Drivers of 1/5-scale petrol and electric cars need a steering servo that holds a heavy front end on rough ground. It takes the receiver's pulse, turns a horn to the commanded angle and holds it there while powered. Small servos strip their gears at this load and fill with water. The maker sells through hobby shops and a spares catalogue, so owners must be able to change worn gears with a common hex key. It is a premium product, but it has rivals, so cost matters.

The maker is a small precision firm with milling, turning and assembly of its own. Its regular suppliers cover moulding, casting, extrusion, stamping, gear cutting, heat treatment, plating, rubber and electronics.

| Need | Target or limit |
|---|---|
| Volume | 3,000 a year |
| Stall torque at 8.4 V | 4.66 N m |
| Speed at 8.4 V, unloaded | 0.11 s per 60° |
| Continuous torque | 1.2 N m |
| Side pull at mid-spline, at stall | 186 N (25 mm horn) |
| Driven travel | at least 100° in all |
| Free play at the horn | at most 1° |
| Supply | two-cell lithium pack, 6 to 8.4 V |
| Lead | detachable, three-pole 2.54 mm hobby plug, 8 A peak |
| Horn | 15-tooth, 7.6 mm spline, M3 screw |
| Car's tray | opening 63.5 × 31 mm; four grommeted screws on 75 × 18 mm, 5.5 mm holes |
| Below the mounting face | at most 35 mm |
| Above the mounting face | at most 28 mm |
| Mass, without lead and horn | 142 g |
| Environment | mud, spray, brief immersion |

**Design reasoning**

**What the numbers demand**

1. *Power.* Stall torque of 4.66 N m with a free speed of 545°/s (9.5 rad/s) means a peak output of 4.66 × 9.5 / 4 = 11 W. A brushed motor 24 mm across and 20 mm long fits the tray's width. It gives 41 mN m at stall and 13,700 rpm free, a peak of 14.7 W. At an assumed train efficiency of 76 per cent, 11 W reaches the horn.

2. *Load cases.* The worst case is stall with the link pulling 186 N sideways. The second is a hit that drives the output against its stops. The third is steady work at 1.2 N m, which takes 7 × 1.2 / 4.66 = 1.8 A.

**Fitting 150 to 1 into a 31 mm wide hole**

3. *Four meshes.* The ratio is 69/13 × 52/14 × 33/11 × 28/11 = 150.5. Three meshes would need about 5.3 each. With an 11-tooth pinion of module 0.8, the last wheel would then have 58 teeth and measure over 46 mm. With four, it has 28 teeth and is 23.4 mm across.

4. *Two pins, not a row of shafts.* In a row, the centres add up to 12.3 + 13.2 + 13.2 + 15.6 = 54.3 mm. With the motor's and last wheel's radii, that makes 78 mm, too long for the tray. So the train folds back: the first and third gears turn on one pin, and the second stands almost over the motor. Motor and output are then 27.9 mm apart.

5. *A tower under a hat.* The second gear's pin would land on the motor pinion. A tower in the gear case bridges the pinion and holds the pin. The second wheel is a hat over the tower, with teeth on its brim and its pinion in the crown. The price is that its teeth lie below its bore, so it can tilt by an estimated 5 mrad.

6. *Teeth.* The last mesh carries 4.66 / 0.0112 = 416 N. Over 4.6 mm of face at module 0.8, with a form factor of 2.75, that is about 310 MPa at the root. A notch factor of about 1.6 makes that 500 MPa; case-hardened 16MnCr5 bears about 600 MPa in reversing load. A full-speed hit on the stops loads the teeth harder and has to be tested. The 11-tooth pinions are shifted out by 0.35 module, which all but avoids undercut.

**Holding the output upright**

7. *Bearings.* Two 8 × 16 × 4 ball bearings stand 11.5 mm apart. At stall the upper one takes 300 N from the link and 104 N from the teeth. With the link pulling the other way, the lower one takes 114 + 339 = 453 N. The static rating is 710 N, a safety of 1.6.

8. *The lower bearing sits inside the output gear.* The first wheel's teeth pass 5.1 mm from the output axis, so a 16 mm bearing in the deck at that level would foul them. A post of 4.8 mm radius clears them by 0.27 mm and carries the inner ring.

9. *Stops.* A lug under the output gear meets an aluminium bar at 90° each way. At stall it presses with 4.66 / 0.00869 = 536 N on 1.57 × 3.7 mm, which is 92 MPa. A full-speed hit may reach 217 MPa, an estimate to be tested. That rules out a stop in the plastic cover. The controller drives only 60° each way, which leaves 30° for braking.

**A case that carries load, sheds heat and keeps water out**

10. *Metal in the middle, plastic at the ends.* The gear case, 6061-T6, holds ears, pins, post and stop bar. Below it, a 6063-T6 case with three grooves hugs the motor across a 0.25 mm gap filled with heat-conducting paste. At 1.8 A and 8.4 / 7 = 1.2 ohm, the windings alone shed 3.9 W, the bridge adds a little, and a plastic case would hold that in.

11. *The top cover is structural.* It holds the upper bearing and the pins' upper ends in brass bushes. It is PBT-GF30, which doesn't swell when damp, so the gear centres stay put. A lip with 0.01 mm of play passes the side load to the gear case. The bottom cover holds no gear centres and is PA6-GF30.

12. *Seals.* Two 0.8 mm nitrile gaskets are squeezed to 0.6 mm by hard stops, not by screw torque. O-rings seal the top cover and shaft, and a rubber collar seals the lead socket. All eight case screws lie outside the seals.

**Sensing and current**

13. *A potentiometer on the output itself.* On the third gear it would turn 2.55 × 120 = 306°, beyond its 220°, and would miss the play of the last mesh. An acetal coupling with crush ribs joins it to the output without play.

14. *Board and wiring.* The board lies under the motor, carried by the motor's terminals and the lead socket, so no screw load crosses it. Three wires loop from the potentiometer to a keyed plug. A reversal at speed could draw 14 A, so a shunt and amplifier end each drive pulse at 7.5 A.

**How each family is made at 3,000 a year**

- Gear case: milled from bar in two set-ups. Pin seats, bearing post and lip seat are cut from one zero.
- Finned case: sawn from an extrusion that already has the motor's cradle, then milled. The cradle must keep one section throughout.
- Covers: moulded with 1° of draft. The top cover's lip and seats get stock and are milled afterwards.
- Gears: turned, hobbed and case-hardened. In the three compound gears, pinion and wheel are separate, because a hob can't run out against a larger wheel. Each of these pinions' teeth, turned down, form the spline that its wheel is pressed on.
- Output shaft: turned, hobbed, hardened and ground. The horn spline is milled on a dividing head, since a hob would run out through the seal's land.
- Small parts: bushes turned, coupling moulded, gaskets laser-cut, socket seal compression moulded, label and foam pad die cut. The control board is etched, fitted with its parts and reflowed.
- Bought: motor, potentiometer, bearings, pins, shims, O-rings, sockets, plug and screws.

**Order of assembly and service**

1. Press both pins into the gear case, and the pinion on the motor. Screw motor and potentiometer under the deck, and push on the coupling.
2. Press each wheel on its pinion. Stack first gear, second gear, output with its lower bearing, and third gear, with a shim under each compound gear.
3. Lower the top cover, with seals, bearing and bushes fitted, and drive four M2.5 × 6 screws.
4. From below, add gasket, finned case and second gasket. Plug in the sensor, seat the board and solder the motor's terminals.
5. Close the bottom cover with four M2.5 × 30 screws, calibrate, test and label.

For new gears, the owner takes off the horn and the four top screws. The lower stack stays closed. The motor pinion is the exception: it is pressed on the motor, which is soldered to the board.

**Check against the brief**

| Target | Verdict |
|---|---|
| Stall torque | To be tested: 0.041 × 150.5 × 0.76 = 4.69 N m, almost no margin if efficiency is lower, and bridge and shunt resistance still to be taken off. A shortfall needs a stronger motor, as more ratio would cost speed |
| Speed | To be tested: 13,700 / 150.5 = 91 rpm, 0.11 s per 60°, before the drag of gears and shaft seal; if that shows, the motor must be faster |
| 1.2 N m continuous | To be tested for temperature |
| 186 N side pull | To be tested: the bearings have a safety of 1.6, or 1.4 with the link at the spline's tip, but the plastic cover must also hold 400 N at its bearing seat |
| Travel | Met: 2 × 60 = 120°, at least 100° asked |
| Free play | To be tested; estimate 0.5° |
| Supply, 8 A peak | To be tested from 6 to 8.4 V; 7 A at stall, pulses cut at 7.5 A |
| Lead | Met: the socket takes a detachable three-pole plug at 2.54 mm |
| Horn | Spline size met, 15 teeth on 7.6 mm with an M3 thread; fit to be tried on a real horn |
| Tray screws | Met: 5.5 mm holes on 75 × 18 mm |
| Tray opening | Met: the body is 62.6 × 30 mm and the socket stands 0.5 mm proud, level with its seal's flange. 62.6 + 0.5 = 63.1 mm passes straight in and leaves 0.4 mm for moulding and soldering. A socket 1.1 mm proud would miss by 0.2 mm |
| Below, above the mounting face | Met: 31.0 mm of 35 and 25.3 mm of 28 |
| Mass | Missed: estimate 162 g, of which the two aluminium cases are 50 g. The 20 g too many equal two fifths of those cases, which carry load and heat: would the buyer accept 162 g? |
| Mud, spray, brief immersion | To be tested |
| Gear change with a hex key | Met for the output gear and the three compound gears, if they are sold ready pressed, the output gear with its lower bearing: four screws, 2 mm key. Missed for the motor pinion, which needs a soldering iron and a press. So the lower stack, with motor and board, is sold as one spare that takes the owner's gears and top cover with the same four screws; it costs far more than a pinion, and its centring and its fit on the old cover's lip, with 0.01 mm of play, have to be tested |
| Volume | Not shown: processes chosen for 3,000 a year, machine hours still to be worked out |
| Cost | Not costed: pieces and assembly must be priced against rivals before release |

Three more weak spots remain. The stops have no buffer: if a hit dents the bar, bar and lug need a larger face. The potentiometer can be reached only by unsoldering the motor. Without power, nothing but the drag of motor and gears holds the horn. The brief allows these last two: it asks owners to change gears only, and the servo to hold only while powered.

**Open points**

- Lower stack as a spare: holds up release until its centring and its fit on the lip are tested, and the buyer agrees to so dear a spare for a worn motor pinion.
- Mass: holds up release until the buyer answers. If the answer is no, it has to be worked out where 20 g can come off and still leave the cases able to carry load and heat. The model that follows has no such lighter form.

design.py (build123d, millimetres) builds the pieces and their assembly, and ends with product, the parts list, where each made piece names the folder of its shop programs. Its other words: bodies: what moves as one, the first standing still; joins: how the copies of a body hold; joints: a tree, each at 0 in the pose drawn; stops: copies that meet at the end of a range; couples: gears, screws, belts and cables; cables: drawn only; order: each copy with the way it comes from, and how far; show: about six seconds of the product at work; stands: false if it is held, hung or bolted down; mounted: what a wall, door or bench holds; yearly: how many are made in a year; spec: the ratings, loads, sizes and flows of such a product; drives: what moves each axis; tools: tool points with their payload. Part 1 of 2:

FILE: design.py
"""Large-scale high-voltage digital servo: 4.66 N m and 0.11 s per 60 degrees at 8.4 V."""

import math
from collections import namedtuple

from build123d import *


# Case
CASE_L, CASE_W, CASE_R = 62.6, 30, 3
CASE_H = 45.5
SCREW_X, SCREW_Y = 28, 11.7
CASE_THREAD, CASE_HOLE, COVER_HOLE = 2.5, 2.8, 2.7  # all eight screws go into the gear case, outboard of the seals, at 0.15 N m
TOP_SCREW_L, BOTTOM_SCREW_L = 6, 30
SEAM = 0.6  # a gasket, squeezed
GASKET_T, GASKET_INSET = 0.8, 0.05  # 50 Shore A
ROOM_L, ROOM_W, ROOM_CORNER, ROOM_R = 59.6, 26.4, 7.4, 3.5  # the eight-sided room that spigots and lips follow
SPIGOT_H, SPIGOT_PLAY = 1.2, 0.03
LEAD_IN = 0.3
DRAFT = 1
WALL = 1.5

# Bottom cover
BOTTOM_H, COVER_CHAMFER = 10.4, 1.5
POCKET_R, BOTTOM_POCKET = 2.9, 1.8
INSIDE_R, BOTTOM_FLOOR = 0.6, 1.2  # the floor clears the board's parts by 0.5
HEAD_BORE, HEAD_SEAT, HEAD_BOSS = 4.7, 5.4, 0.3  # the bottom screws' heads are sunk, and the bosses swell round them
COLLAR_D, COLLAR_PLAY = 4.4, 0.05  # four collars pass the gasket and seat on the finned case

# Finned case
FINNED_Z, FINNED_H = BOTTOM_H + SEAM, 19.4
GROOVES, GROOVE_W, GROOVE_PITCH, GROOVE_FIRST = 3, 2.5, 5, 5
GROOVE_BOSS_R, GROOVE_RUN_OUT = 2.5, 12.5
FINNED_LIP, FINNED_LIP_PLAY, BORE_INSET = 1.6, 0.15, 0.9  # the lip enters a drafted moulding
CRADLE_D, CRADLE_L, CRADLE_R = 24.5, 13, 0.6  # heat-conducting paste fills the gap to the motor

# Gear case
GEAR_CASE_Z, GEAR_CASE_H = FINNED_Z + FINNED_H + SEAM, 10.6
EAR_SPAN, EAR_T, EAR_R = 83.6, 2.8, 2.5
EAR_PITCH_X, EAR_PITCH_Y, EAR_HOLE, EAR_SLOT = 75, 18, 5.5, 3.2
EAR_CHAMFER, EAR_ROOT_R = 0.25, 0.5
EAR_PLAIN = 1  # the chamfer stops this far short of the wall
DECK_TOP, DECK_UNDER = -0.7, -SEAM - SPIGOT_H
LEDGE_TOP, LEDGE_W, FLOOR_R = 1.1, 1.9, 1.6  # the ledge round the well's floor
KEEL_UNDER, KEEL_W, KEEL_INSET, KEEL_R = -5.7, 7, 1.1, 3.2  # under the deck it seats centre pin, motor and potentiometer
KEEL_ARM_SPAN, KEEL_ARM_W = 22, 8
TOWER_D, TOWER_TOP, TOWER_ROOF = 9.2, 5.75, 1.6
BEARING_STEP, POST_TOP = 1.4, 5.3
STOP_BAR_T, LUG_FLOOR = 2.3, -2.9

# Top cover
TOP_Z = GEAR_CASE_Z + GEAR_CASE_H
TOP_H, TOP_POCKET_FLOOR = CASE_H - TOP_Z, 1.9
PLATFORM_W, PLATFORM_END, PLATFORM_R, PLATFORM_TOP, PLATFORM_EDGE = 24, -23, 2, 5.5, 0.4
BOSS_D, BOSS_TOP, BOSS_CHAMFER = 18.6, 8.4, 1.2
STEP_D, STEP_TOP, SHAFT_HOLE = 10.8, 8.6, 8.4
LABEL_X, LABEL_L, LABEL_W, LABEL_R, LABEL_T, LABEL_PLAY = -13.6, 15, 20.4, 1.4, 0.2, 0.2
RIB_START, RIB_W, RIB_PITCH, RIB_H = -4.7, 2, 3, 0.2
RIB_LENGTHS = (10, 12.5, 10, 7, 8)
LIP_PLAY, LIP_INSET = 0.01, 1.2  # the lip takes the gears' side load; it is cut from one zero with the three seats
RING_CORD, RING_LAND, RING_GROOVE_W, RING_GROOVE_H = 0.7, 0.15, 0.9, 0.55
BUSH_BOSS_D, TIE_T, GUSSET_L = 9.6, 1, 1.2
GLAND_D, GLAND_H, SHAFT_SEAL_CORD = 9.6, 1.25, 1

# Gears, greased: 69/13 x 52/14 x 33/11 x 28/11 = 150.5 to 1
Gear = namedtuple("Gear", "module teeth shift")
PRESSURE_ANGLE, BACKLASH = 20, 0.015  # mm off each gear; with the play on the pins, 0.5 degrees at the output
MOTOR_PINION, FIRST_WHEEL = Gear(0.3, 13, 0.4), Gear(0.3, 69, -0.4)
FIRST_PINION, SECOND_WHEEL = Gear(0.4, 14, 0.4), Gear(0.4, 52, -0.4)
SECOND_PINION, THIRD_WHEEL = Gear(0.6, 11, 0.35), Gear(0.6, 33, -0.35)
THIRD_PINION, OUTPUT_WHEEL = Gear(0.8, 11, 0.35), Gear(0.8, 28, -0.35)
TIP_CLEAR = 0.25  # between a wheel and the case

# A compound gear's pinion has its teeth turned down over a stub, which is pressed into the wheel as a spline
# The press narrows the bore under the stub, so the bore is ground wider by that closure
Pinion = namedtuple("Pinion", "gear face stub stub_d minor_d press closure")
PINION_1 = Pinion(FIRST_PINION, 2.4, 1.6, 5.9, 5.2, 0.02, 0.02)  # its wheel is captive between shoulder and shim
PINION_2 = Pinion(SECOND_PINION, 3.2, 2.4, 7.1, 6.1, 0.05, 0.02)  # its wheel's soft crown is captive between shoulder and shim
PINION_3 = Pinion(THIRD_PINION, 5, 2.8, 9.5, 8.1, 0.02, 0.01)  # its wheel is captive between shoulder and cover
EDGE = 0.15
WHEEL_1_T, WHEEL_2_T, WHEEL_3_T = 1.5, 1.9, 2.7
HAT_D, HAT_BORE, HAT_H, HAT_ROOF = 11.8, 9.8, 6.9, 2.3
MOTOR_PINION_L = 2.7
PIN_D, PIN_LEAD, PIN_PLAY, CENTRE_PIN_L, TOWER_PIN_L = 3, 0.5, 0.015, 20, 12  # ISO 8734, in ground bores
PIN_HOLE, CENTRE_SEAT, TOWER_SEAT = 2.98, 4.4, 3.3  # each pin is pressed to the floor of a blind seat
SHIM_D, SHIM_T = 7, 0.2  # clear of the output gear's tips; one of 0.1 or 0.3 resets the end play
SHIM_PLAY, END_PLAY = 0.05, 0.15  # over the first gear, and under the bush
BUSH_D, BUSH_L, BUSH_PRESS, BUSH_PROUD, BUSH_PLAY = 7, 3.5, 0.05, 0.2, 0.03

# Output shaft
OUTPUT_X, OUTPUT_TOP = 17.9, 56.3
TRAVEL, SWING = 90, 60  # each way: to the stops, and as far as the controller drives
SPLINE_TEETH, SPLINE_D, SPLINE_L = 15, 7.6, 6.7  # the 15-tooth, 7.6 mm horn spline of 1/5-scale servos: a serration with straight flanks
FLUTE_DEPTH, FLUTE_R, FLUTE_L = 0.45, 0.5, 6.1  # a V of 90 degrees with a round root; it runs out inside the cover, short of the seal's land
HORN_THREAD, HORN_THREAD_L, HORN_HOLE_L, HORN_MOUTH = 3, 8, 10, 3.4
HUB_D, HUB_H, OUTPUT_FACE, FACE_RELIEF_W, FACE_RELIEF_H = 19.6, 2.4, 4.6, 4, 1.2
BEARING_PITCH, OUTPUT_PLAY = 11.5, 0.15  # at stall, with the link pulling the worst way, 450 N on the lower bearing and 400 N on the upper
BEARING_BORE, BEARING_D, BEARING_W = 8, 16, 4  # the open 688A, which is 1 narrower than the shielded 688; static rating 710 N
INNER_RING_D, OUTER_RING_BORE = 10.2, 13.8
JOURNAL_D = BEARING_BORE - 0.01  # the inner rings slide on, so that cover and output lift off
HUB_SEAT, COVER_SEAT = BEARING_D - 0.01, BEARING_D - 0.04  # press fits in steel and in plastic
INNER_SHOULDER, OUTER_SHOULDER, RING_RELIEF = 9.6, 14.2, 0.3  # each touches one ring only
ROOT_R = 0.5  # against cracks in the quench
LUG_W, LUG_H = 5, 4  # the stop lug under the hub
COUPLING_L, COUPLING_W, COUPLING_H, CRUSH_RIB_D = 7, 4.6, 2, 0.8  # its slot
COUPLING_FLOAT, COUPLING_PRESS, COUPLING_RIB_X, COUPLING_GRIP = 0.3, 0.1, 0.8, 0.08  # free lengthwise, without backlash across
GATE_FLAT = 0.5  # off one end of the coupling, as room for the stub of its gate

# Motor
MOTOR_D, MOTOR_L, MOTOR_BOSS_D, MOTOR_BOSS_H = 24, 20, 6, 1.2
MOTOR_SHAFT_D, MOTOR_SHAFT_L, MOTOR_END_D, MOTOR_KNURL = 3, 7, 2, 0.06
MOTOR_TAB_Y, MOTOR_TAB_W, MOTOR_TAB_T, MOTOR_TAB_L, MOTOR_TAB_HOLE = 8.5, 1.5, 0.4, 2.6, 1.8
DECK_THREAD, DECK_HOLE, DECK_SCREW_Y, MOTOR_THREAD_L = 2, 2.2, 8.5, 3.5
MOTOR_SCREW_L, POT_SCREW_L = 8, 4
PAD_D, PAD_HOLE, PAD_T, PAD_GAP = 14, 7, 0.8, 0.6

# Potentiometer
POT_L, POT_W, POT_H, POT_FLANGE = 13, 12, 6.5, 1.5
POT_BUSH_D, POT_BUSH_H, POT_SHAFT_D, POT_FLATS, POT_SHAFT_HOLE = 6, 2, 3, 2, 3.3
POT_LUG_X, POT_LUG_PITCH, POT_LUG_END = -7.2, 2.5, 7.5

# Board and sockets
BOARD_T, BOARD_INSET = 1.2, 0.6
SOCKET_PITCH, SOCKET_PIN, SOCKET_HOLE, SOCKET_PIN_X, SOCKET_TAIL = 2.54, 0.64, 1, 21.8, 0.8
SOCKET_L, SOCKET_W, SOCKET_H, SOCKET_FRONT = 9, 9.7, 4.4, 31.8  # level with the seal's flange, so that the servo passes straight into the tray
PLUG_W, PLUG_H, PLUG_KEY, PLUG_DEPTH = 8.1, 2.8, 0.7, 7.4  # takes the three-pole 2.54 mm hobby plug
SEAL_WALL, SEAL_STRETCH, SEAL_SQUEEZE, SEAL_PROUD, SEAL_FLANGE, SEAL_FLANGE_T = 0.9, 0.1, 0.3, 0.5, 0.6, 0.5
SENSOR_X, SENSOR_Y, SENSOR_PITCH = 15.4, 8.4, 1
SENSOR_L, SENSOR_W, SENSOR_H, SENSOR_DEPTH, SENSOR_GRIP, SENSOR_PRESS = 4.2, 5, 2.9, 3, 2, 0.03
WIRE_D, WIRE_LOOP_X, WIRE_LOOP_Z = 0.7, 19, 12.5


def tip_d(gear):
    return gear.module * (gear.teeth + 2 + 2 * gear.shift)


def root_d(gear):
    return gear.module * (gear.teeth - 2.5 + 2 * gear.shift)


def bore_d(pinion):
    return PIN_D + PIN_PLAY + pinion.closure


def centres(pinion, wheel):
    return pinion.module * (pinion.teeth + wheel.teeth) / 2


# Places that follow from the sizes
CENTRE_X = OUTPUT_X - centres(THIRD_PINION, OUTPUT_WHEEL)
TOWER_X = CENTRE_X - centres(SECOND_PINION, THIRD_WHEEL)
MOTOR_X = CENTRE_X - centres(MOTOR_PINION, FIRST_WHEEL)
STOP_X = OUTPUT_X - LUG_W / 2
DECK_Z, MOTOR_Z = GEAR_CASE_Z + DECK_TOP, GEAR_CASE_Z + KEEL_UNDER
PINION_1_Z = DECK_Z + SHIM_T
PINION_2_Z = GEAR_CASE_Z + TOWER_TOP + SHIM_T
PINION_3_Z = PINION_1_Z + PINION_1.stub + PINION_1.face + SHIM_PLAY + SHIM_T
BUSH_Z = PINION_3_Z + PINION_3.face + PINION_3.stub + END_PLAY
OUTPUT_Z = GEAR_CASE_Z + BEARING_STEP
OUTPUT_L = OUTPUT_TOP - OUTPUT_Z
UPPER_BEARING_Z, SHOULDER_TOP = OUTPUT_Z + BEARING_PITCH, BEARING_PITCH - OUTPUT_PLAY
GLAND_Z = UPPER_BEARING_Z + BEARING_W + EDGE
COUPLING_Z = OUTPUT_Z + BEARING_W + RING_RELIEF
COUPLING_SLOT_TOP = BEARING_W + RING_RELIEF + COUPLING_H + SHIM_T
BOARD_Z = MOTOR_Z - MOTOR_L - PAD_GAP  # its upper face; motor and lead socket carry it, clear of the case screws' load
SOCKET_Z, SENSOR_Z = BOARD_Z + SOCKET_H / 2, BOARD_Z + SENSOR_H / 2
SEAL_SEAT_W, SEAL_SEAT_Z = SOCKET_W + 2 * SEAL_WALL, BOARD_Z - SEAL_WALL
CORNERS = [(sx * SCREW_X, sy * SCREW_Y) for sx in (-1, 1) for sy in (-1, 1)]
COLLARS = [(sx * (CASE_L / 2 - CASE_R), sy * (CASE_W / 2 - CASE_R)) for sx in (-1, 1) for sy in (-1, 1)]
EAR_HOLES = [(sx * EAR_PITCH_X / 2, sy * EAR_PITCH_Y / 2) for sx in (-1, 1) for sy in (-1, 1)]
MOTOR_SCREWS = [(MOTOR_X, side * DECK_SCREW_Y) for side in (-1, 1)]
POT_SCREWS = [(OUTPUT_X, side * DECK_SCREW_Y) for side in (-1, 1)]
GEAR_PINS = [(CENTRE_X, 0), (TOWER_X, 0)]
PIN_SEATS = [(CENTRE_X, DECK_TOP, CENTRE_SEAT), (TOWER_X, TOWER_TOP, TOWER_SEAT)]  # place, mouth, depth
GROOVE_HEIGHTS = [GROOVE_FIRST + k * GROOVE_PITCH for k in range(GROOVES)]
ON_BASE = (Align.CENTER, Align.CENTER, Align.MIN)
HANGING = (Align.CENTER, Align.CENTER, Align.MAX)
DOWN = (0, 0, -1)


def level(z):
    return Plane.XY.offset(z)


def polar(radius, angle):
    return radius * math.cos(angle), radius * math.sin(angle)


def rims(part, z):
    """The edges of a part that lie flat at that height."""
    return [e for e in part.edges() if abs(e.bounding_box().min.Z - z) + abs(e.bounding_box().max.Z - z) < 1e-4]


def round_rims(part, z, *diameters):
    return [e for e in rims(part, z) if e.geom_type == GeomType.CIRCLE and any(abs(2 * e.radius - d) < 1e-4 for d in diameters)]


def section(points):
    """A half section through (diameter, height) points, to be revolved about Z."""
    with BuildSketch(Plane.XZ) as half:
        with BuildLine():
            Polyline([(d / 2, z) for d, z in points], close=True)
        make_face()
    return half.sketch


# Outlines


def case_outline(inset=0):
    with BuildSketch() as outline:
        RectangleRounded(CASE_L - 2 * inset, CASE_W - 2 * inset, CASE_R - inset)
    return outline.sketch


def room(inset=0):
    """The room inside the case, its corners cut off for the screws."""
    with BuildSketch() as outline:
        Rectangle(ROOM_L - 2 * inset, ROOM_W - 2 * inset)
        chamfer(outline.vertices(), ROOM_CORNER - inset * (2 - math.sqrt(2)))
        fillet(outline.vertices(), ROOM_R - inset)
    return outline.sketch


def corner_pockets(grow=0):
    """Four notches for the screw heads, open toward the corners."""
    with BuildSketch() as pockets:
        with Locations([(x + math.copysign(POCKET_R, x), y + math.copysign(POCKET_R, y)) for x, y in CORNERS]):
            RectangleRounded(4 * POCKET_R + 2 * grow, 4 * POCKET_R + 2 * grow, POCKET_R + grow)
    return pockets.sketch


def bottom_hollow(inset=0, boss=0):
    """The inside of the bottom cover, with a round boss at each screw."""
    with BuildSketch() as outline:
        Rectangle(ROOM_L - 2 * inset, ROOM_W - 2 * inset)
        add(corner_pockets(boss), mode=Mode.SUBTRACT)
        fillet([v for v in outline.vertices() if abs(abs(v.X) - ROOM_L / 2 + inset) < 1e-4 or abs(abs(v.Y) - ROOM_W / 2 + inset) < 1e-4], 2 * INSIDE_R - inset)
    return outline.sketch


def ear_outline():
    with BuildSketch() as outline:
        RectangleRounded(EAR_SPAN, CASE_W, EAR_R)
    return outline.sketch


def slotted_ears():
    with BuildSketch() as outline:
        add(ear_outline())
        with Locations(EAR_HOLES):
            Circle(EAR_HOLE / 2, mode=Mode.SUBTRACT)
        with Locations([(math.copysign(EAR_SPAN / 2, x), y) for x, y in EAR_HOLES]):
            Rectangle(EAR_SPAN - EAR_PITCH_X, EAR_SLOT, mode=Mode.SUBTRACT)
    return outline.sketch


def tower_outline():
    """The tower, hollowed on one side to clear the first wheel."""
    with BuildSketch() as outline:
        with Locations((TOWER_X, 0)):
            Circle(TOWER_D / 2)
        with Locations((CENTRE_X, 0)):
            Circle(tip_d(FIRST_WHEEL) / 2 + TIP_CLEAR, mode=Mode.SUBTRACT)
    return outline.sketch


def well_floors():
    """The floors of the gear well, parted by the stop bar and the bearing post: the gears' first, then the stop lug's."""
    with BuildSketch() as floors:
        add(room(LEDGE_W))
        with Locations((STOP_X, 0)):
            Rectangle(STOP_BAR_T, CASE_W, align=(Align.MAX, Align.CENTER), mode=Mode.SUBTRACT)
        with Locations((OUTPUT_X, 0)):
            Circle(INNER_SHOULDER / 2, mode=Mode.SUBTRACT)
        fillet([v for v in floors.vertices() if -STOP_BAR_T - 1e-4 < v.X - STOP_X < 1e-4 and abs(v.Y) > 1], FLOOR_R)
    return floors.faces().sort_by(Axis.X)


def keel_outline():
    """A pad under the stop lug's floor, a spine under the centre pin, and two arms for the motor's screws."""
    pad_x = STOP_X - WALL
    with BuildSketch() as outline:
        add(room(KEEL_INSET))
        with Locations((pad_x, 0)):
            Rectangle(CASE_L, CASE_W, align=(Align.MIN, Align.CENTER), mode=Mode.INTERSECT)
        with Locations((MOTOR_X, 0)):
            Rectangle(OUTPUT_X - MOTOR_X, KEEL_W, align=(Align.MIN, Align.CENTER))
            SlotOverall(KEEL_ARM_SPAN, KEEL_ARM_W, rotation=90)
        fillet([v for v in outline.vertices() if abs(abs(v.Y) - KEEL_W / 2) < 1e-4], KEEL_R)
    return outline.sketch


def cradle_outline():
    """The passage through the finned case, with two cheeks that hug the motor."""
    with BuildSketch() as outline:
        add(room(BORE_INSET))
        with Locations((MOTOR_X, 0)):
            Rectangle(CRADLE_L, CASE_W, mode=Mode.SUBTRACT)
            Circle(CRADLE_D / 2)
        fillet([v for v in outline.vertices() if abs(abs(v.X - MOTOR_X) - CRADLE_L / 2) < 1e-4], CRADLE_R)
    return outline.sketch


def groove_core():
    """What is left of the finned case at a groove: it swells round the four screws."""
    with BuildSketch() as outline:
        Rectangle(ROOM_L, ROOM_W)
        with Locations(CORNERS):
            Circle(GROOVE_BOSS_R)
        fillet([v for v in outline.vertices() if abs(abs(v.X) - ROOM_L / 2) < 1e-4 or abs(abs(v.Y) - ROOM_W / 2) < 1e-4], GROOVE_RUN_OUT)
    return outline.sketch


def platform_outline(inset=0):
    half, end = PLATFORM_W / 2 - inset, PLATFORM_END + inset
    with BuildSketch() as outline:
        with BuildLine():
            Polyline((OUTPUT_X, half), (end, half), (end, -half), (OUTPUT_X, -half))
            ThreePointArc((OUTPUT_X, -half), (OUTPUT_X + half, 0), (OUTPUT_X, half))
        make_face()
        fillet(outline.vertices().group_by(Axis.X)[0], max(PLATFORM_R - inset, 1))
    return outline.sketch


def half_tooth(gear, radius):
    """Half the angle that an involute tooth takes up at that radius."""
    pressure = math.radians(PRESSURE_ANGLE)
    base = gear.module * gear.teeth / 2 * math.cos(pressure)
    here = math.acos(min(base / radius, 1))
    thickness = math.pi / 2 + 2 * gear.shift * math.tan(pressure) - BACKLASH / gear.module
    return thickness / gear.teeth + (math.tan(pressure) - pressure) - (math.tan(here) - here)


def gear_outline(gear):
    """Involute teeth with round roots, the first one on +X."""
    tip, root, pitch = tip_d(gear) / 2, root_d(gear) / 2, 2 * math.pi / gear.teeth
    foot = root + gear.module / 5
    radii = [foot + (tip - foot) * k / 4 for k in range(5)]
    with BuildSketch() as outline:
        with BuildLine():
            for at in (k * pitch for k in range(gear.teeth)):
                rising = [polar(r, at - half_tooth(gear, r)) for r in radii]
                falling = [polar(r, at + half_tooth(gear, r)) for r in reversed(radii)]
                Spline(rising)
                ThreePointArc(rising[-1], polar(tip, at), falling[0])
                Spline(falling)
                ThreePointArc(falling[-1], polar(root, at + pitch / 2), polar(foot, at + pitch - half_tooth(gear, foot)))
        make_face()
    return outline.sketch


def spline_hole(pinion):
    """Corners of a wheel's broached hole, which grips the lands of the pinion's stub."""
    gear, minor, major = pinion.gear, pinion.minor_d / 2, (pinion.stub_d - pinion.press) / 2
    radii = (minor, (minor + major) / 2, major)
    flank = [(r, half_tooth(gear, r)) for r in radii]
    tooth = [(r, -a) for r, a in flank] + [(major, 0)] + flank[::-1]
    return [polar(r, 2 * math.pi * k / gear.teeth + a) for k in range(gear.teeth) for r, a in tooth]


# Case sections


def make_gear_case():
    gear_floor, lug_floor = well_floors()
    with BuildPart() as case:
        extrude(slotted_ears(), EAR_T)
        chamfer(rims(case, EAR_T), EAR_CHAMFER)
        # the walls, blended into the ears
        with BuildPart() as walls:
            Box(CASE_L + 2 * EAR_PLAIN, CASE_W + 2 * EAR_PLAIN, EAR_T, align=ON_BASE)
            extrude(case_outline(), GEAR_CASE_H)
            fillet([e for e in rims(walls, EAR_T) if abs(e.center().X) < CASE_L / 2 + EDGE and abs(e.center().Y) < CASE_W / 2 + EDGE], EAR_ROOT_R)
            extrude(ear_outline(), GEAR_CASE_H, mode=Mode.INTERSECT)
        # the deck's spigot enters the finned case and seats there
        extrude(room(SPIGOT_PLAY), DECK_UNDER)
        chamfer(rims(case, DECK_UNDER), LEAD_IN)
        extrude(keel_outline(), KEEL_UNDER)
        # gear well, with a bar across it that stops the output both ways
        extrude(level(LEDGE_TOP) * room(), GEAR_CASE_H, mode=Mode.SUBTRACT)
        for floor, z in ((gear_floor, DECK_TOP), (lug_floor, LUG_FLOOR)):
            extrude(level(LEDGE_TOP) * floor, LEDGE_TOP - z, dir=DOWN, mode=Mode.SUBTRACT)
        # tower over the motor pinion
        extrude(level(DECK_TOP) * tower_outline(), TOWER_TOP - DECK_TOP)
        with Locations((MOTOR_X, 0, KEEL_UNDER)):
            Cylinder(MOTOR_BOSS_D / 2, TOWER_ROOF - KEEL_UNDER, align=ON_BASE, mode=Mode.SUBTRACT)
        # post for the lower bearing, with the potentiometer's seat below it
        with Locations((OUTPUT_X, 0, LEDGE_TOP)):
            Cylinder(INNER_SHOULDER / 2, BEARING_STEP - LEDGE_TOP, align=ON_BASE)
            Cylinder(JOURNAL_D / 2, POST_TOP - LEDGE_TOP, align=ON_BASE)
        with Locations((OUTPUT_X, 0, KEEL_UNDER)):
            Cylinder(POT_BUSH_D / 2, POT_BUSH_H + LEAD_IN, align=ON_BASE, mode=Mode.SUBTRACT)
        # blind seats of the gear pins
        for x, mouth, depth in PIN_SEATS:
            with Locations((x, 0, mouth)):
                Hole(PIN_HOLE / 2, depth)
            chamfer(round_rims(case, mouth, PIN_HOLE), LEAD_IN)
        for places, d in ((CORNERS, CASE_THREAD), (MOTOR_SCREWS, DECK_HOLE), (POT_SCREWS, DECK_THREAD), ([(OUTPUT_X, 0)], POT_SHAFT_HOLE)):
            with Locations(places):
                Hole(d / 2)
        chamfer(round_rims(case, POST_TOP, JOURNAL_D), LEAD_IN)
        chamfer(round_rims(case, KEEL_UNDER, MOTOR_BOSS_D, POT_BUSH_D), LEAD_IN)
    return case.part


def make_finned_case():
    with BuildPart() as case:
        extrude(case_outline(), FINNED_H)
        for height in GROOVE_HEIGHTS:
            with BuildSketch(level(height)):
                add(case_outline(-1))
                add(groove_core(), mode=Mode.SUBTRACT)
            extrude(amount=GROOVE_W / 2, both=True, mode=Mode.SUBTRACT)
        # the lip locates the bottom cover
        extrude(room(FINNED_LIP_PLAY), -FINNED_LIP)
        chamfer(rims(case, -FINNED_LIP), LEAD_IN)
        extrude(level(FINNED_H) * room(), -SPIGOT_H, mode=Mode.SUBTRACT)
        extrude(level(-FINNED_LIP) * cradle_outline(), FINNED_LIP + FINNED_H, mode=Mode.SUBTRACT)
        # the bottom screws pass through it
        with Locations(CORNERS):
            Hole(CASE_HOLE / 2)
    return case.part


def make_top_cover():
    ceiling, high_ceiling = TOP_H - WALL, PLATFORM_TOP - WALL
    bush, bearing, gland = BUSH_Z - TOP_Z, UPPER_BEARING_Z - TOP_Z, GLAND_Z - TOP_Z
    with BuildPart() as cover:
        extrude(case_outline(), TOP_H, taper=DRAFT)
        chamfer(rims(cover, TOP_H), COVER_CHAMFER)
        extrude(level(TOP_POCKET_FLOOR) * corner_pockets(), TOP_H, taper=-DRAFT, mode=Mode.SUBTRACT)
        extrude(level(ceiling) * platform_outline(), PLATFORM_TOP - ceiling, taper=DRAFT)
        fillet(rims(cover, PLATFORM_TOP), PLATFORM_EDGE)
        with Locations((OUTPUT_X, 0, PLATFORM_TOP)):
            Cylinder(BOSS_D / 2, BOSS_TOP - PLATFORM_TOP, align=ON_BASE)
            chamfer(rims(cover, BOSS_TOP), BOSS_CHAMFER)
            Cylinder(STEP_D / 2, STEP_TOP - PLATFORM_TOP, align=ON_BASE)
        with BuildSketch(level(PLATFORM_TOP)):
            for k, length in enumerate(RIB_LENGTHS):
                with Locations((RIB_START, (k - len(RIB_LENGTHS) // 2) * RIB_PITCH)):
                    Rectangle(length, RIB_W, align=(Align.MIN, Align.CENTER))
        extrude(amount=RIB_H)
        with BuildSketch(level(PLATFORM_TOP)):
            with Locations((LABEL_X, 0)):
                RectangleRounded(LABEL_L + 2 * LABEL_PLAY, LABEL_W + 2 * LABEL_PLAY, LABEL_R + LABEL_PLAY)
        extrude(amount=-LABEL_T, mode=Mode.SUBTRACT)
        # locating lip
        extrude(room(LIP_PLAY), -SPIGOT_H)
        chamfer(rims(cover, -SPIGOT_H), LEAD_IN)
        # hollow
        with BuildPart(mode=Mode.SUBTRACT) as hollow:
            extrude(level(-SPIGOT_H) * room(LIP_INSET), SPIGOT_H + ceiling, taper=DRAFT)
            fillet(rims(hollow, ceiling), INSIDE_R)
            extrude(platform_outline(WALL), high_ceiling, taper=DRAFT)
            fillet(rims(hollow, high_ceiling), INSIDE_R)
            # bosses of the bushes and the bearing, tied to each other and to the walls
            with BuildSketch(level(bush + BUSH_PROUD)):
                with Locations(GEAR_PINS):
                    Circle(BUSH_BOSS_D / 2)
                    Rectangle(TIE_T, CASE_W)
                with Locations((TOWER_X, 0)):
                    Rectangle(OUTPUT_X - TOWER_X, TIE_T, align=(Align.MIN, Align.CENTER))
            extrude(amount=PLATFORM_TOP, mode=Mode.SUBTRACT)
            with Locations((OUTPUT_X, 0, bearing)):
                Cylinder(BOSS_D / 2, PLATFORM_TOP, align=ON_BASE, mode=Mode.SUBTRACT)
                Box(TIE_T, CASE_W, PLATFORM_TOP, align=ON_BASE, mode=Mode.SUBTRACT)
            # the ties run down the lip as gussets
            with Locations([(x, side * (ROOM_W / 2 - LIP_INSET), -SPIGOT_H) for x in (TOWER_X, CENTRE_X, OUTPUT_X) for side in (-1, 1)]):
                Box(TIE_T, 2 * GUSSET_L, SPIGOT_H + ceiling, align=ON_BASE, mode=Mode.SUBTRACT)
        # groove of the cover ring
        with BuildSketch():
            add(room(-RING_LAND - RING_GROOVE_W))
            add(room(-RING_LAND), mode=Mode.SUBTRACT)
        extrude(amount=RING_GROOVE_H, mode=Mode.SUBTRACT)
        # seats
        with Locations([(x, y, bush) for x, y in GEAR_PINS]):
            Cylinder(BUSH_D / 2, BUSH_L, align=ON_BASE, mode=Mode.SUBTRACT)
        with Locations((OUTPUT_X, 0)):
            for d, top in ((BOSS_D, bearing), (COVER_SEAT, bearing + BEARING_W), (OUTER_SHOULDER, gland), (GLAND_D, gland + GLAND_H), (SHAFT_HOLE, STEP_TOP)):
                Cylinder(d / 2, top, align=ON_BASE, mode=Mode.SUBTRACT)
        with Locations(CORNERS):
            Hole(COVER_HOLE / 2)
        chamfer(round_rims(cover, bush + BUSH_PROUD, BUSH_D) + round_rims(cover, bearing, COVER_SEAT), LEAD_IN)
    return cover.part


def make_bottom_cover():
    slope, step = math.tan(math.radians(DRAFT)), BOTTOM_POCKET + WALL
    with BuildPart() as cover:
        extrude(level(BOTTOM_H) * case_outline(), BOTTOM_H, dir=DOWN, taper=DRAFT)
        chamfer(rims(cover, 0), COVER_CHAMFER)
        extrude(level(BOTTOM_POCKET) * corner_pockets(), BOTTOM_POCKET, dir=DOWN, taper=-DRAFT, mode=Mode.SUBTRACT)
        # hollow, stepped over the screws' heads and pockets; the lower steps back the board's corners
        for top, floor, boss in ((BOTTOM_H, HEAD_SEAT + WALL, 0), (HEAD_SEAT + WALL, step, HEAD_BOSS)):
            extrude(level(top) * bottom_hollow((BOTTOM_H - top) * slope, boss), top - floor, dir=DOWN, taper=DRAFT, mode=Mode.SUBTRACT)
        with BuildPart(mode=Mode.SUBTRACT) as tray:
            extrude(level(step) * bottom_hollow((BOTTOM_H - step) * slope, WALL), step - BOTTOM_FLOOR, dir=DOWN, taper=DRAFT)
            fillet(rims(tray, BOTTOM_FLOOR), INSIDE_R)
        # notch for the lead socket and its seal
        with BuildSketch(level(SEAL_SEAT_Z)):
            with Locations((CASE_L / 2, 0)):
                Rectangle(SOCKET_L, SEAL_SEAT_W)
        extrude(amount=BOTTOM_H, taper=-DRAFT, mode=Mode.SUBTRACT)
        # the collars take the screws' load and set the gasket's squeeze
        with Locations([(x, y, BOTTOM_H) for x, y in COLLARS]):
            Cylinder(COLLAR_D / 2, SEAM, align=ON_BASE)
        # cored screw holes
        with Locations(CORNERS):
            Cone(HEAD_BORE / 2 + 0.05, HEAD_BORE / 2, HEAD_SEAT, align=ON_BASE, mode=Mode.SUBTRACT)
            Cone(COVER_HOLE / 2 + 0.05, COVER_HOLE / 2 - 0.05, FINNED_Z, align=ON_BASE, mode=Mode.SUBTRACT)
    return cover.part


def make_case_gasket():
    with BuildPart() as gasket:
        with BuildSketch():
            add(case_outline(GASKET_INSET))
            add(room(-GASKET_INSET), mode=Mode.SUBTRACT)
            with Locations(COLLARS):
                Circle(COLLAR_D / 2 + COLLAR_PLAY, mode=Mode.SUBTRACT)
        extrude(amount=GASKET_T / 2, both=True)
    return gasket.part


def make_label():
    with BuildPart() as label:
        with BuildSketch():
            RectangleRounded(LABEL_L, LABEL_W, LABEL_R)
        extrude(amount=LABEL_T)
    return label.part


# Gear train


def output_profile():
    """(diameter, height) from the gear to the top of the spline."""
    neck = OUTPUT_L - SPLINE_L
    return [(INNER_SHOULDER, HUB_H + OUTPUT_FACE), (INNER_SHOULDER, SHOULDER_TOP), (JOURNAL_D, SHOULDER_TOP), (JOURNAL_D, neck - LEAD_IN), (SPLINE_D, neck),
            (SPLINE_D, OUTPUT_L - LEAD_IN), (SPLINE_D - 2 * LEAD_IN, OUTPUT_L)]


def spline_flute():
    """One V of the spline, open toward +X, the centre of its root on the Z axis; it runs out below z = 0."""
    root, wide = -FLUTE_R * math.sqrt(2), 2 * FLUTE_R
    with BuildPart() as flute:
        with BuildSketch() as vee:
            Polygon((root, 0), (root + wide, -wide), (root + wide, wide), align=None)
            fillet(vee.vertices().sort_by(Axis.X)[0], FLUTE_R)
        end = split(vee.sketch, Plane.XZ, mode=Mode.PRIVATE)
        extrude(amount=SPLINE_L)
        revolve(end.faces(), Axis.X, 180)
    return flute.part


def make_output_shaft():
    gear_top, relief = HUB_H + OUTPUT_FACE, BEARING_W + RING_RELIEF
    seat = [(0, relief), (OUTER_SHOULDER, relief), (OUTER_SHOULDER, BEARING_W), (HUB_SEAT, BEARING_W), (HUB_SEAT, LEAD_IN), (HUB_SEAT + 2 * LEAD_IN, 0)]
    flute = spline_flute()
    with BuildPart() as shaft:
        revolve(section(seat + [(HUB_D, 0), (HUB_D, gear_top)] + output_profile() + [(0, OUTPUT_L)]))
        with BuildSketch(level(HUB_H)):
            add(gear_outline(OUTPUT_WHEEL))
            Circle(HUB_D / 2, mode=Mode.SUBTRACT)
        extrude(amount=OUTPUT_FACE)
        # the gear's upper face is relieved round the shoulder
        with BuildSketch(level(gear_top)):
            Circle(INNER_SHOULDER / 2 + FACE_RELIEF_W)
            Circle(INNER_SHOULDER / 2, mode=Mode.SUBTRACT)
        extrude(amount=-FACE_RELIEF_H, mode=Mode.SUBTRACT)
        fillet(rims(shaft, gear_top - FACE_RELIEF_H), ROOT_R)
        # stop lug
        with BuildSketch():
            Circle(HUB_D / 2)
            Circle(HUB_SEAT / 2 + LEAD_IN, mode=Mode.SUBTRACT)
            Rectangle(HUB_D, LUG_W, align=(Align.MIN, Align.CENTER), mode=Mode.INTERSECT)
        extrude(amount=-LUG_H)
        with PolarLocations(SPLINE_D / 2 - FLUTE_DEPTH + FLUTE_R, SPLINE_TEETH):
            add(Pos(Z=OUTPUT_L - FLUTE_L) * flute, mode=Mode.SUBTRACT)
        with Locations((0, 0, OUTPUT_L)):
            CounterSinkHole(HORN_THREAD / 2, HORN_MOUTH / 2, HORN_THREAD_L, 90)
            Hole((HORN_THREAD - 0.5) / 2, HORN_HOLE_L)
        # slot for the sensor coupling
        with BuildSketch():
            SlotOverall(COUPLING_L, COUPLING_W)
        extrude(amount=COUPLING_SLOT_TOP, mode=Mode.SUBTRACT)
        fillet(rims(shaft, COUPLING_SLOT_TOP), ROOT_R)
    return shaft.part


def pinion_profile(pinion):
    """(diameter, height) of a pinion's blank, the stub below."""
    tip, top = tip_d(pinion.gear), pinion.stub + pinion.face
    return [(pinion.stub_d - 2 * LEAD_IN, 0), (pinion.stub_d, LEAD_IN), (pinion.stub_d, pinion.stub), (tip, pinion.stub), (tip, top)]


def pinion_part(pinion):
    top, bore = pinion.stub + pinion.face, bore_d(pinion)
    with BuildPart() as part:
        extrude(gear_outline(pinion.gear), top)
        revolve(section(pinion_profile(pinion)[:3] + [(2 * pinion.stub_d, pinion.stub), (2 * pinion.stub_d, 0)]), mode=Mode.SUBTRACT)
        Hole(bore / 2)
        chamfer(round_rims(part, 0, bore) + round_rims(part, top, bore), LEAD_IN)
    return part.part


def flat_wheel(gear, thickness, pinion):
    with BuildPart() as wheel:
        with BuildSketch():
            add(gear_outline(gear))
            Polygon(*spline_hole(pinion), align=None, mode=Mode.SUBTRACT)
        extrude(amount=thickness)
    return wheel.part


def make_first_pinion():
    return pinion_part(PINION_1)


def make_second_pinion():
    return pinion_part(PINION_2)


def make_third_pinion():
    return pinion_part(PINION_3)


def make_first_wheel():
    return flat_wheel(FIRST_WHEEL, WHEEL_1_T, PINION_1)


def make_second_wheel():
    """A hat that covers the tower: teeth on its brim, the pinion in its crown."""
    with BuildPart() as wheel:
        extrude(gear_outline(SECOND_WHEEL), WHEEL_2_T)
        Cylinder(HAT_D / 2, HAT_H, align=ON_BASE)
        Cylinder(HAT_BORE / 2, HAT_H - HAT_ROOF, align=ON_BASE, mode=Mode.SUBTRACT)
        with BuildSketch():
            Polygon(*spline_hole(PINION_2), align=None)
        extrude(amount=HAT_H, mode=Mode.SUBTRACT)
        chamfer(round_rims(wheel, 0, HAT_BORE) + round_rims(wheel, HAT_H, HAT_D), LEAD_IN)
    return wheel.part


def make_third_wheel():
    return flat_wheel(THIRD_WHEEL, WHEEL_3_T, PINION_3)


def make_motor_pinion():
    with BuildPart() as pinion:
        extrude(gear_outline(MOTOR_PINION), MOTOR_PINION_L)
        Hole(MOTOR_END_D / 2)
        chamfer(round_rims(pinion, 0, MOTOR_END_D), EDGE)
    return pinion.part


def make_pin_bush():
    with BuildPart() as bush:
        Cylinder((BUSH_D + BUSH_PRESS) / 2, BUSH_L, align=ON_BASE)
        chamfer(rims(bush, BUSH_L), LEAD_IN)
        Hole((PIN_D + BUSH_PLAY) / 2)
        chamfer(round_rims(bush, 0, PIN_D + BUSH_PLAY), LEAD_IN)
    return bush.part


def make_sensor_coupling():
    with BuildPart() as coupling:
        with BuildSketch():
            SlotOverall(COUPLING_L - COUPLING_FLOAT, COUPLING_W - COUPLING_PRESS)
            with Locations(((COUPLING_L - COUPLING_FLOAT) / 2, 0)):
                Rectangle(2 * GATE_FLAT, COUPLING_W, mode=Mode.SUBTRACT)
        extrude(amount=COUPLING_H)
        chamfer(rims(coupling, COUPLING_H), LEAD_IN)
        # four crush ribs fill the slot
        with GridLocations(2 * COUPLING_RIB_X, COUPLING_W + COUPLING_PRESS - CRUSH_RIB_D, 2, 2):
            Cylinder(CRUSH_RIB_D / 2, COUPLING_H - 2 * LEAD_IN, align=ON_BASE)
        with BuildSketch():
            Circle((POT_SHAFT_D - COUPLING_GRIP) / 2)
            Rectangle(POT_SHAFT_D, POT_FLATS - COUPLING_GRIP, mode=Mode.INTERSECT)
        extrude(amount=COUPLING_H, mode=Mode.SUBTRACT)
    return coupling.part


# Electrics


def make_control_board():
    """Its side with the low parts, z = BOARD_T, looks down in the servo."""
    with BuildPart() as board:
        extrude(room(BOARD_INSET), BOARD_T)
        with Locations([(MOTOR_X, side * MOTOR_TAB_Y) for side in (-1, 1)]):
            Hole(MOTOR_TAB_HOLE / 2)
        with Locations([(SOCKET_PIN_X, k * SOCKET_PITCH) for k in (-1, 0, 1)]):
            Hole(SOCKET_HOLE / 2)
    return board.part


def make_insulating_pad():
    with BuildPart() as pad:
        Cylinder(PAD_D / 2, PAD_T, align=ON_BASE)
        Hole(PAD_HOLE / 2)
    return pad.part


def make_socket_seal():
    """Z runs out of the case from the wall's outer face, Y upward."""
    below, above = SOCKET_Z - SEAL_SEAT_Z, BOTTOM_H - SOCKET_Z
    with BuildPart() as seal:
        # the plug stands proud of the notch, for the gasket to press down; the flange lies outside the wall
        for grow, top, depth in ((SEAL_SQUEEZE, above + SEAL_PROUD, (ROOM_L - CASE_L) / 2), (SEAL_FLANGE, above, SEAL_FLANGE_T)):
            with BuildSketch() as face:
                with Locations((0, top)):
                    Rectangle(SEAL_SEAT_W + 2 * grow, top + below + grow, align=(Align.CENTER, Align.MAX))
                fillet(face.vertices().group_by(Axis.Y)[0], grow)
                RectangleRounded(SOCKET_W - SEAL_STRETCH, SOCKET_H - SEAL_STRETCH, EDGE * 4, mode=Mode.SUBTRACT)
            extrude(amount=depth)
    return seal.part


# Bought parts


def make_motor():
    """Steel can with its magnets and end cap; the face that seats is z = 0."""
    boss, shaft = MOTOR_BOSS_D - 0.03, MOTOR_SHAFT_D + 0.04
    with BuildPart() as motor:
        revolve(section([(shaft, MOTOR_BOSS_H), (boss - 0.4, MOTOR_BOSS_H), (boss, MOTOR_BOSS_H - 0.2), (boss, 0), (MOTOR_D - 1, 0), (MOTOR_D, -0.5),
                         (MOTOR_D, -MOTOR_L), (boss, -MOTOR_L), (boss, -MOTOR_L - 0.4), (shaft, -MOTOR_L - 0.4),
                         (shaft, 2 - MOTOR_L), (MOTOR_D - 3, 2 - MOTOR_L), (MOTOR_D - 3, 5 - MOTOR_L), (MOTOR_D - 6, 5 - MOTOR_L), (MOTOR_D - 6, -3.5),
                         (MOTOR_D - 11, -3.5), (MOTOR_D - 11, -1), (shaft, -1)]))
        with Locations([(0, side * DECK_SCREW_Y) for side in (-1, 1)]):
            Cylinder(DECK_THREAD / 2, MOTOR_THREAD_L, align=HANGING, mode=Mode.SUBTRACT)
        with Locations([(0, side * MOTOR_TAB_Y, -MOTOR_L) for side in (-1, 1)]):
            Box(MOTOR_TAB_W, MOTOR_TAB_T, MOTOR_TAB_L, align=HANGING)
    return motor.part


def make_motor_rotor():
    """Shaft, armature and commutator. The pinion stops on the shaft's shoulder, and the shaft's rear end lies bare for the anvil of the press."""
    knurl, foot = MOTOR_END_D + MOTOR_KNURL, MOTOR_SHAFT_L - MOTOR_PINION_L
    with BuildPart() as rotor:
        revolve(section([(0, MOTOR_SHAFT_L), (knurl - 0.4, MOTOR_SHAFT_L), (knurl, MOTOR_SHAFT_L - 0.2), (knurl, foot), (MOTOR_SHAFT_D, foot), (MOTOR_SHAFT_D, -1.05),
                         (4, -1.05), (4, -4), (MOTOR_D - 6.6, -4), (MOTOR_D - 6.6, 6 - MOTOR_L), (5, 6 - MOTOR_L), (5, 2.05 - MOTOR_L),
                         (MOTOR_SHAFT_D, 2.05 - MOTOR_L), (MOTOR_SHAFT_D, -MOTOR_L), (0, -MOTOR_L)]))
    return rotor.part


def make_potentiometer():
    """Its flange seats on z = 0."""
    with BuildPart() as pot:
        with BuildSketch():
            RectangleRounded(POT_L, POT_W, 1)
        extrude(amount=-POT_H)
        with BuildSketch():
            SlotCenterToCenter(2 * DECK_SCREW_Y, 4.6, rotation=90)
            with Locations([(0, side * DECK_SCREW_Y) for side in (-1, 1)]):
                Circle(DECK_HOLE / 2, mode=Mode.SUBTRACT)
        extrude(amount=-POT_FLANGE)
        Cylinder(POT_BUSH_D / 2 - 0.03, POT_BUSH_H, align=ON_BASE)
        with Locations((0, 0, 1 - POT_H)):
            Cylinder(POT_SHAFT_D / 2 + 0.03, POT_H + POT_BUSH_H, align=ON_BASE, mode=Mode.SUBTRACT)
        with Locations([(POT_LUG_X, k * POT_LUG_PITCH, 2 - POT_H) for k in (-1, 0, 1)]):
            Box(0.3, 1, POT_LUG_END + 2 - POT_H, align=HANGING)
            Box(1, 1, 0.3, align=(Align.MIN, Align.CENTER, Align.MAX))
    return pot.part


def make_potentiometer_shaft():
    shoulder = COUPLING_Z - MOTOR_Z
    with BuildPart() as shaft:
        with Locations((0, 0, 1 - POT_H)):
            Cylinder(POT_SHAFT_D / 2, shoulder + COUPLING_H + POT_H - 1, align=ON_BASE)
        chamfer(rims(shaft, shoulder + COUPLING_H), EDGE)
        with Locations([(0, side * POT_FLATS, shoulder) for side in (-1, 1)]):
            Box(POT_SHAFT_D, POT_FLATS, COUPLING_H, align=ON_BASE, mode=Mode.SUBTRACT)
    return shaft.part


def make_lead_socket():
    """The middle of its mouth is the origin; its pins bend down into the board."""
    tail, reach = SOCKET_PIN_X - SOCKET_FRONT, (SOCKET_H + SOCKET_PIN) / 2 + BOARD_T + SOCKET_TAIL
    with BuildPart() as socket:
        with BuildSketch(Plane.YZ):
            RectangleRounded(SOCKET_W, SOCKET_H, EDGE * 4)
        extrude(amount=-SOCKET_L)
        with BuildSketch(Plane.YZ) as mouth:
            Rectangle(PLUG_W, PLUG_H)
            chamfer(mouth.vertices().group_by(Axis.Y)[0], PLUG_KEY)
        extrude(amount=-PLUG_DEPTH, mode=Mode.SUBTRACT)
        with Locations([(tail - SOCKET_PIN / 2, k * SOCKET_PITCH, SOCKET_PIN / 2) for k in (-1, 0, 1)]):
            Box(-tail - 1, SOCKET_PIN, SOCKET_PIN, align=(Align.MIN, Align.CENTER, Align.MAX))
            Box(SOCKET_PIN, SOCKET_PIN, reach, align=(Align.MIN, Align.CENTER, Align.MAX))
    return socket.part


def sensor_key(press=0):
    """The keyed section of the sensor plug's nose."""
    with BuildSketch(Plane.YZ) as nose:
        Rectangle(SENSOR_W - 1.2 + press, SENSOR_H - 1 + press)
        chamfer(nose.vertices().group_by(Axis.Y)[0], 0.4)
    return nose.sketch


def make_sensor_socket():
    with BuildPart() as socket:
        Box(SENSOR_L, SENSOR_W, SENSOR_H, align=(Align.MIN, Align.CENTER, Align.CENTER))
        extrude(sensor_key(), SENSOR_DEPTH, mode=Mode.SUBTRACT)
    return socket.part


def make_sensor_plug():
    with BuildPart() as plug:
        Box(SENSOR_GRIP, SENSOR_W, SENSOR_H - 0.4, align=(Align.MAX, Align.CENTER, Align.CENTER))
        extrude(sensor_key(SENSOR_PRESS), SENSOR_DEPTH)
    return plug.part


def make_bearing_inner():
    with BuildPart() as ring:
        Cylinder(INNER_RING_D / 2, BEARING_W, align=ON_BASE)
        Hole(BEARING_BORE / 2)
        chamfer(round_rims(ring, 0, BEARING_BORE) + round_rims(ring, BEARING_W, BEARING_BORE), EDGE)
    return ring.part


def make_bearing_outer():
    """With its balls and cage, which lie below the faces."""
    cage, ring_bore = INNER_RING_D + 0.1, OUTER_RING_BORE
    with BuildPart() as ring:
        revolve(section([(BEARING_D, 0), (BEARING_D, BEARING_W), (ring_bore, BEARING_W), (ring_bore, BEARING_W - 0.5), (cage, BEARING_W - 0.5), (cage, 0.5), (ring_bore, 0.5), (ring_bore, 0)]))
        chamfer(round_rims(ring, 0, BEARING_D) + round_rims(ring, BEARING_W, BEARING_D), EDGE)
    return ring.part


def make_gear_pin(length):
    with BuildPart() as pin:
        revolve(section([(0, 0), (PIN_D - 2 * PIN_LEAD * math.tan(math.radians(15)), 0), (PIN_D, PIN_LEAD), (PIN_D, length), (0, length)]))
        fillet(rims(pin, length), 0.08 * PIN_D)
    return pin.part


def make_shim():
    with BuildPart() as shim:
        Cylinder(SHIM_D / 2, SHIM_T, align=ON_BASE)
        Hole(PIN_D / 2 + 2 * PIN_PLAY)
    return shim.part


def make_o_ring(bore, cord):
    with BuildPart() as ring:
        Torus((bore + cord) / 2, cord / 2)
    return ring.part


def make_cover_ring():
    """An O-ring as it lies in the cover's groove."""
    path = room(-RING_LAND - RING_GROOVE_W / 2).face().outer_wire()
    with BuildPart() as ring:
        with BuildSketch(Plane(path @ 0, z_dir=path % 0)):
            Circle(RING_CORD / 2)
        sweep(path=path)
    return ring.part


def shank(d, length):
    return [(0, -length), (0.76 * d, -length), (d, 0.12 * d - length), (d, 0)]


def make_cap_screw(d, length, head_d, key):
    with BuildPart() as screw:
        revolve(section(shank(d, length) + [(head_d, 0), (head_d, d), (0, d)]))
        fillet(rims(screw, d), 0.14 * d)
        with BuildSketch(level(d)):
            RegularPolygon(key / 2, 6, major_radius=False)
        extrude(amount=-0.55 * d, mode=Mode.SUBTRACT)
    return screw.part


def make_pan_screw(d, length):
    with BuildPart() as screw:
        revolve(section(shank(d, length) + [(2 * d, 0), (2 * d, 0.8 * d), (0, 0.8 * d)]))
        fillet(rims(screw, 0.8 * d), 0.4 * d)
        with BuildSketch(level(0.8 * d)):
            Rectangle(d, d / 4)
            Rectangle(d / 4, d)
        extrude(amount=-d / 2, mode=Mode.SUBTRACT)
    return screw.part


def meshed(angle, wheel, pinion, toward):
    """The angle at which a pinion that lies in that direction from its wheel has a gap for the wheel's tooth."""
    return (toward + 180 + 180 / pinion.teeth - (angle - toward) * wheel.teeth / pinion.teeth) % (360 / pinion.teeth)

THIRD_ANGLE = meshed(0, OUTPUT_WHEEL, THIRD_PINION, 180)
SECOND_ANGLE = meshed(THIRD_ANGLE, THIRD_WHEEL, SECOND_PINION, 180)
FIRST_ANGLE = meshed(SECOND_ANGLE, SECOND_WHEEL, FIRST_PINION, 0)
MOTOR_ANGLE = meshed(FIRST_ANGLE, FIRST_WHEEL, MOTOR_PINION, 180)
OVER = Rot(180, 0, 0)

if __name__ == "__main__":
    gasket, shim, bush = make_case_gasket(), make_shim(), make_pin_bush()
    inner, outer = make_bearing_inner(), make_bearing_outer()
    top_screw, bottom_screw = make_cap_screw(CASE_THREAD, TOP_SCREW_L, 4.5, 2), make_cap_screw(CASE_THREAD, BOTTOM_SCREW_L, 4.5, 2)
    motor_screw, pot_screw = make_pan_screw(DECK_THREAD, MOTOR_SCREW_L), make_pan_screw(DECK_THREAD, POT_SCREW_L)
    first, second, third = Pos(CENTRE_X, 0) * Rot(Z=FIRST_ANGLE), Pos(TOWER_X, 0) * Rot(Z=SECOND_ANGLE), Pos(CENTRE_X, 0) * Rot(Z=THIRD_ANGLE)
    assembly = Compound(children=[
        Location((0, 0, GEAR_CASE_Z)) * make_gear_case(),  # Gear case-1
        Location((0, 0, FINNED_Z)) * make_finned_case(),  # Finned case-1
        Location((0, 0, TOP_Z)) * make_top_cover(),  # Top cover-1
        Location((0, 0, 0)) * make_bottom_cover(),  # Bottom cover-1
        *[Location((0, 0, z - SEAM / 2)) * gasket for z in (GEAR_CASE_Z, FINNED_Z)],  # Case gasket
        Location((LABEL_X, 0, TOP_Z + PLATFORM_TOP - LABEL_T)) * make_label(),  # Label-1
        Location((OUTPUT_X, 0, OUTPUT_Z)) * make_output_shaft(),  # Output shaft-1
        *[Location((OUTPUT_X, 0, z)) * inner for z in (OUTPUT_Z, UPPER_BEARING_Z)],  # Bearing inner ring
        *[Location((OUTPUT_X, 0, z)) * outer for z in (OUTPUT_Z, UPPER_BEARING_Z)],  # Bearing outer ring
        first * Pos(Z=PINION_1_Z) * make_first_pinion(),  # First pinion-1
        first * Pos(Z=PINION_1_Z + PINION_1.stub - WHEEL_1_T) * make_first_wheel(),  # First wheel-1
        second * Pos(Z=PINION_2_Z) * make_second_pinion(),  # Second pinion-1
        second * Pos(Z=PINION_2_Z + PINION_2.stub - HAT_H) * make_second_wheel(),  # Second wheel-1
        third * Pos(Z=BUSH_Z - END_PLAY) * OVER * make_third_pinion(),  # Third pinion-1
        third * Pos(Z=PINION_3_Z + PINION_3.face) * make_third_wheel(),  # Third wheel-1
        Location((CENTRE_X, 0, DECK_Z - CENTRE_SEAT)) * make_gear_pin(CENTRE_PIN_L),  # Centre pin-1
        Location((TOWER_X, 0, GEAR_CASE_Z + TOWER_TOP - TOWER_SEAT)) * make_gear_pin(TOWER_PIN_L),  # Tower pin-1
        *[Location((x, 0, z - SHIM_T)) * shim for x, z in ((CENTRE_X, PINION_1_Z), (TOWER_X, PINION_2_Z), (CENTRE_X, PINION_3_Z))],  # Shim
        *[Location((x, y, BUSH_Z)) * bush for x, y in GEAR_PINS],  # Pin bush
        Location((MOTOR_X, 0, MOTOR_Z)) * make_motor(),  # Motor-1
        Location((MOTOR_X, 0, MOTOR_Z)) * make_motor_rotor(),  # Motor rotor-1
        Location((MOTOR_X, 0, MOTOR_Z + MOTOR_SHAFT_L - MOTOR_PINION_L), MOTOR_ANGLE) * make_motor_pinion(),  # Motor pinion-1
        Location((OUTPUT_X, 0, MOTOR_Z)) * make_potentiometer(),  # Potentiometer-1
        Location((OUTPUT_X, 0, MOTOR_Z)) * make_potentiometer_shaft(),  # Potentiometer shaft-1
        Location((OUTPUT_X, 0, COUPLING_Z)) * make_sensor_coupling(),  # Sensor coupling-1
        Location((0, 0, BOARD_Z)) * OVER * make_control_board(),  # Control board-1
        Location((MOTOR_X, 0, BOARD_Z)) * make_insulating_pad(),  # Insulating pad-1
        Location((SOCKET_FRONT, 0, SOCKET_Z)) * make_lead_socket(),  # Lead socket-1
        Plane.YZ.location * Pos(0, SOCKET_Z, CASE_L / 2) * make_socket_seal(),  # Socket seal-1
        Location((SENSOR_X, SENSOR_Y, SENSOR_Z)) * make_sensor_socket(),  # Sensor socket-1
        Location((SENSOR_X, SENSOR_Y, SENSOR_Z)) * make_sensor_plug(),  # Sensor plug-1
        Location((OUTPUT_X, 0, GLAND_Z + GLAND_H / 2)) * make_o_ring(BEARING_BORE, SHAFT_SEAL_CORD),  # Shaft seal-1
        Location((0, 0, TOP_Z + RING_GROOVE_H / 2)) * make_cover_ring(),  # Cover ring-1
        *[Location((x, y, TOP_Z + TOP_POCKET_FLOOR)) * top_screw for x, y in CORNERS],  # Top screw
        *[Location((x, y, HEAD_SEAT)) * OVER * bottom_screw for x, y in CORNERS],  # Bottom screw
        *[Location((x, y, DECK_Z)) * motor_screw for x, y in MOTOR_SCREWS],  # Motor screw
        *[Location((x, y, MOTOR_Z - POT_FLANGE)) * OVER * pot_screw for x, y in POT_SCREWS],  # Sensor screw
    ])


def copies(name, first, last):
    return [f"{name}-{k}" for k in range(first, last + 1)]


def from_above(*names, travel=25):
    return {"put": list(names), "from": [0, 0, 1], "travel": travel}


def from_below(*names, travel=40):
    return {"put": list(names), "from": [0, 0, -1], "travel": travel}


def spindle(name, x, **more):
    return {"name": name, "type": "hinge", "on": "case", "moves": name, "at": [x, 0, TOP_Z], "axis": [0, 0, 1], **more}


def mesh(follows, drive, pinion, wheel, between):
    return {"follows": follows, "drive": drive, "ratio": -wheel.teeth / pinion.teeth, "between": between}


def sensor_wire(k, colour):
    """From a lug of the potentiometer into the plug, by a loop that lets it be plugged in before the board is seated."""
    lug_y, plug_y, grip = k * POT_LUG_PITCH, SENSOR_Y - k * SENSOR_PITCH, SENSOR_X - SENSOR_GRIP
    bend = (WIRE_LOOP_Z - SENSOR_Z) / 2
    return {"d": WIRE_D, "finish": colour + " plastic", "through": [
        ["case", [OUTPUT_X + POT_LUG_X, lug_y, MOTOR_Z - POT_LUG_END], [0, 0, -1]],
        ["case", [SENSOR_X, lug_y, WIRE_LOOP_Z], [1, 0, 0]],
        ["case", [WIRE_LOOP_X, lug_y, WIRE_LOOP_Z], [1, 0, 0]],
        ["case", [WIRE_LOOP_X + (plug_y - lug_y) / 2, (plug_y + lug_y) / 2, WIRE_LOOP_Z], [0, 1, 0]],
        ["case", [WIRE_LOOP_X, plug_y, WIRE_LOOP_Z], [-1, 0, 0]],
        ["case", [grip, plug_y, WIRE_LOOP_Z], [-1, 0, 0]],
        ["case", [grip - bend, plug_y, SENSOR_Z + bend], [0, 0, -1]],
        ["case", [grip, plug_y, SENSOR_Z], [1, 0, 0]]]}


GEAR_STEEL = {"material": "case-hardening steel 16MnCr5", "finish": "steel"}
COVER_BLACK = "#2e2b2e plastic"
NITRILE = {"material": "rubber NBR", "finish": "black rubber"}
MOTOR = "brushed DC motor 24 x 20, 8.4 V 15 W, 13700 rpm, rare-earth magnets, stall 7 A and 41 mN m, 3 mm shaft with a knurled 2 mm end"
POTENTIOMETER = "servo potentiometer 5k linear, 220 degrees, flanged, 3 mm shaft with two flats"
BEARING = "ball bearing 688A, open, 8 x 16 x 4, static rating 710 N"

product = {
    "name": "Large-scale digital servo",
    "yearly": 3000,
    "pieces": {
        "Gear case": {"folder": "gear_case", "material": "aluminium 6061-T6", "finish": "aluminium"},
        "Finned case": {"folder": "finned_case", "material": "aluminium 6063-T6", "finish": "aluminium"},
        "Top cover": {"folder": "top_cover", "material": "PBT-GF30", "finish": COVER_BLACK},  # it doesn't swell when damp, so its seats keep their centres
        "Bottom cover": {"folder": "bottom_cover", "material": "PA6-GF30", "finish": COVER_BLACK},
        "Case gasket": {"folder": "case_gasket", **NITRILE},
        "Label": {"folder": "label", "material": "PET", "finish": "black plastic"},
        "Output shaft": {"folder": "output_shaft", **GEAR_STEEL, "finish": "blackened steel"},
        "First pinion": {"folder": "first_pinion", **GEAR_STEEL},
        "First wheel": {"folder": "first_wheel", **GEAR_STEEL},
        "Second pinion": {"folder": "second_pinion", **GEAR_STEEL},
        "Second wheel": {"folder": "second_wheel", **GEAR_STEEL},
        "Third pinion": {"folder": "third_pinion", **GEAR_STEEL},
        "Third wheel": {"folder": "third_wheel", **GEAR_STEEL},
        "Motor pinion": {"folder": "motor_pinion", **GEAR_STEEL},
        "Pin bush": {"folder": "pin_bush", "material": "brass C360", "finish": "brass"},
        "Sensor coupling": {"folder": "sensor_coupling", "material": "acetal (POM)", "finish": "white plastic"},
        "Control board": {"folder": "control_board", "material": "FR4", "finish": "green plastic"},
        "Insulating pad": {"folder": "insulating_pad", "material": "foam", "finish": "black foam"},
        "Socket seal": {"folder": "socket_seal", **NITRILE},
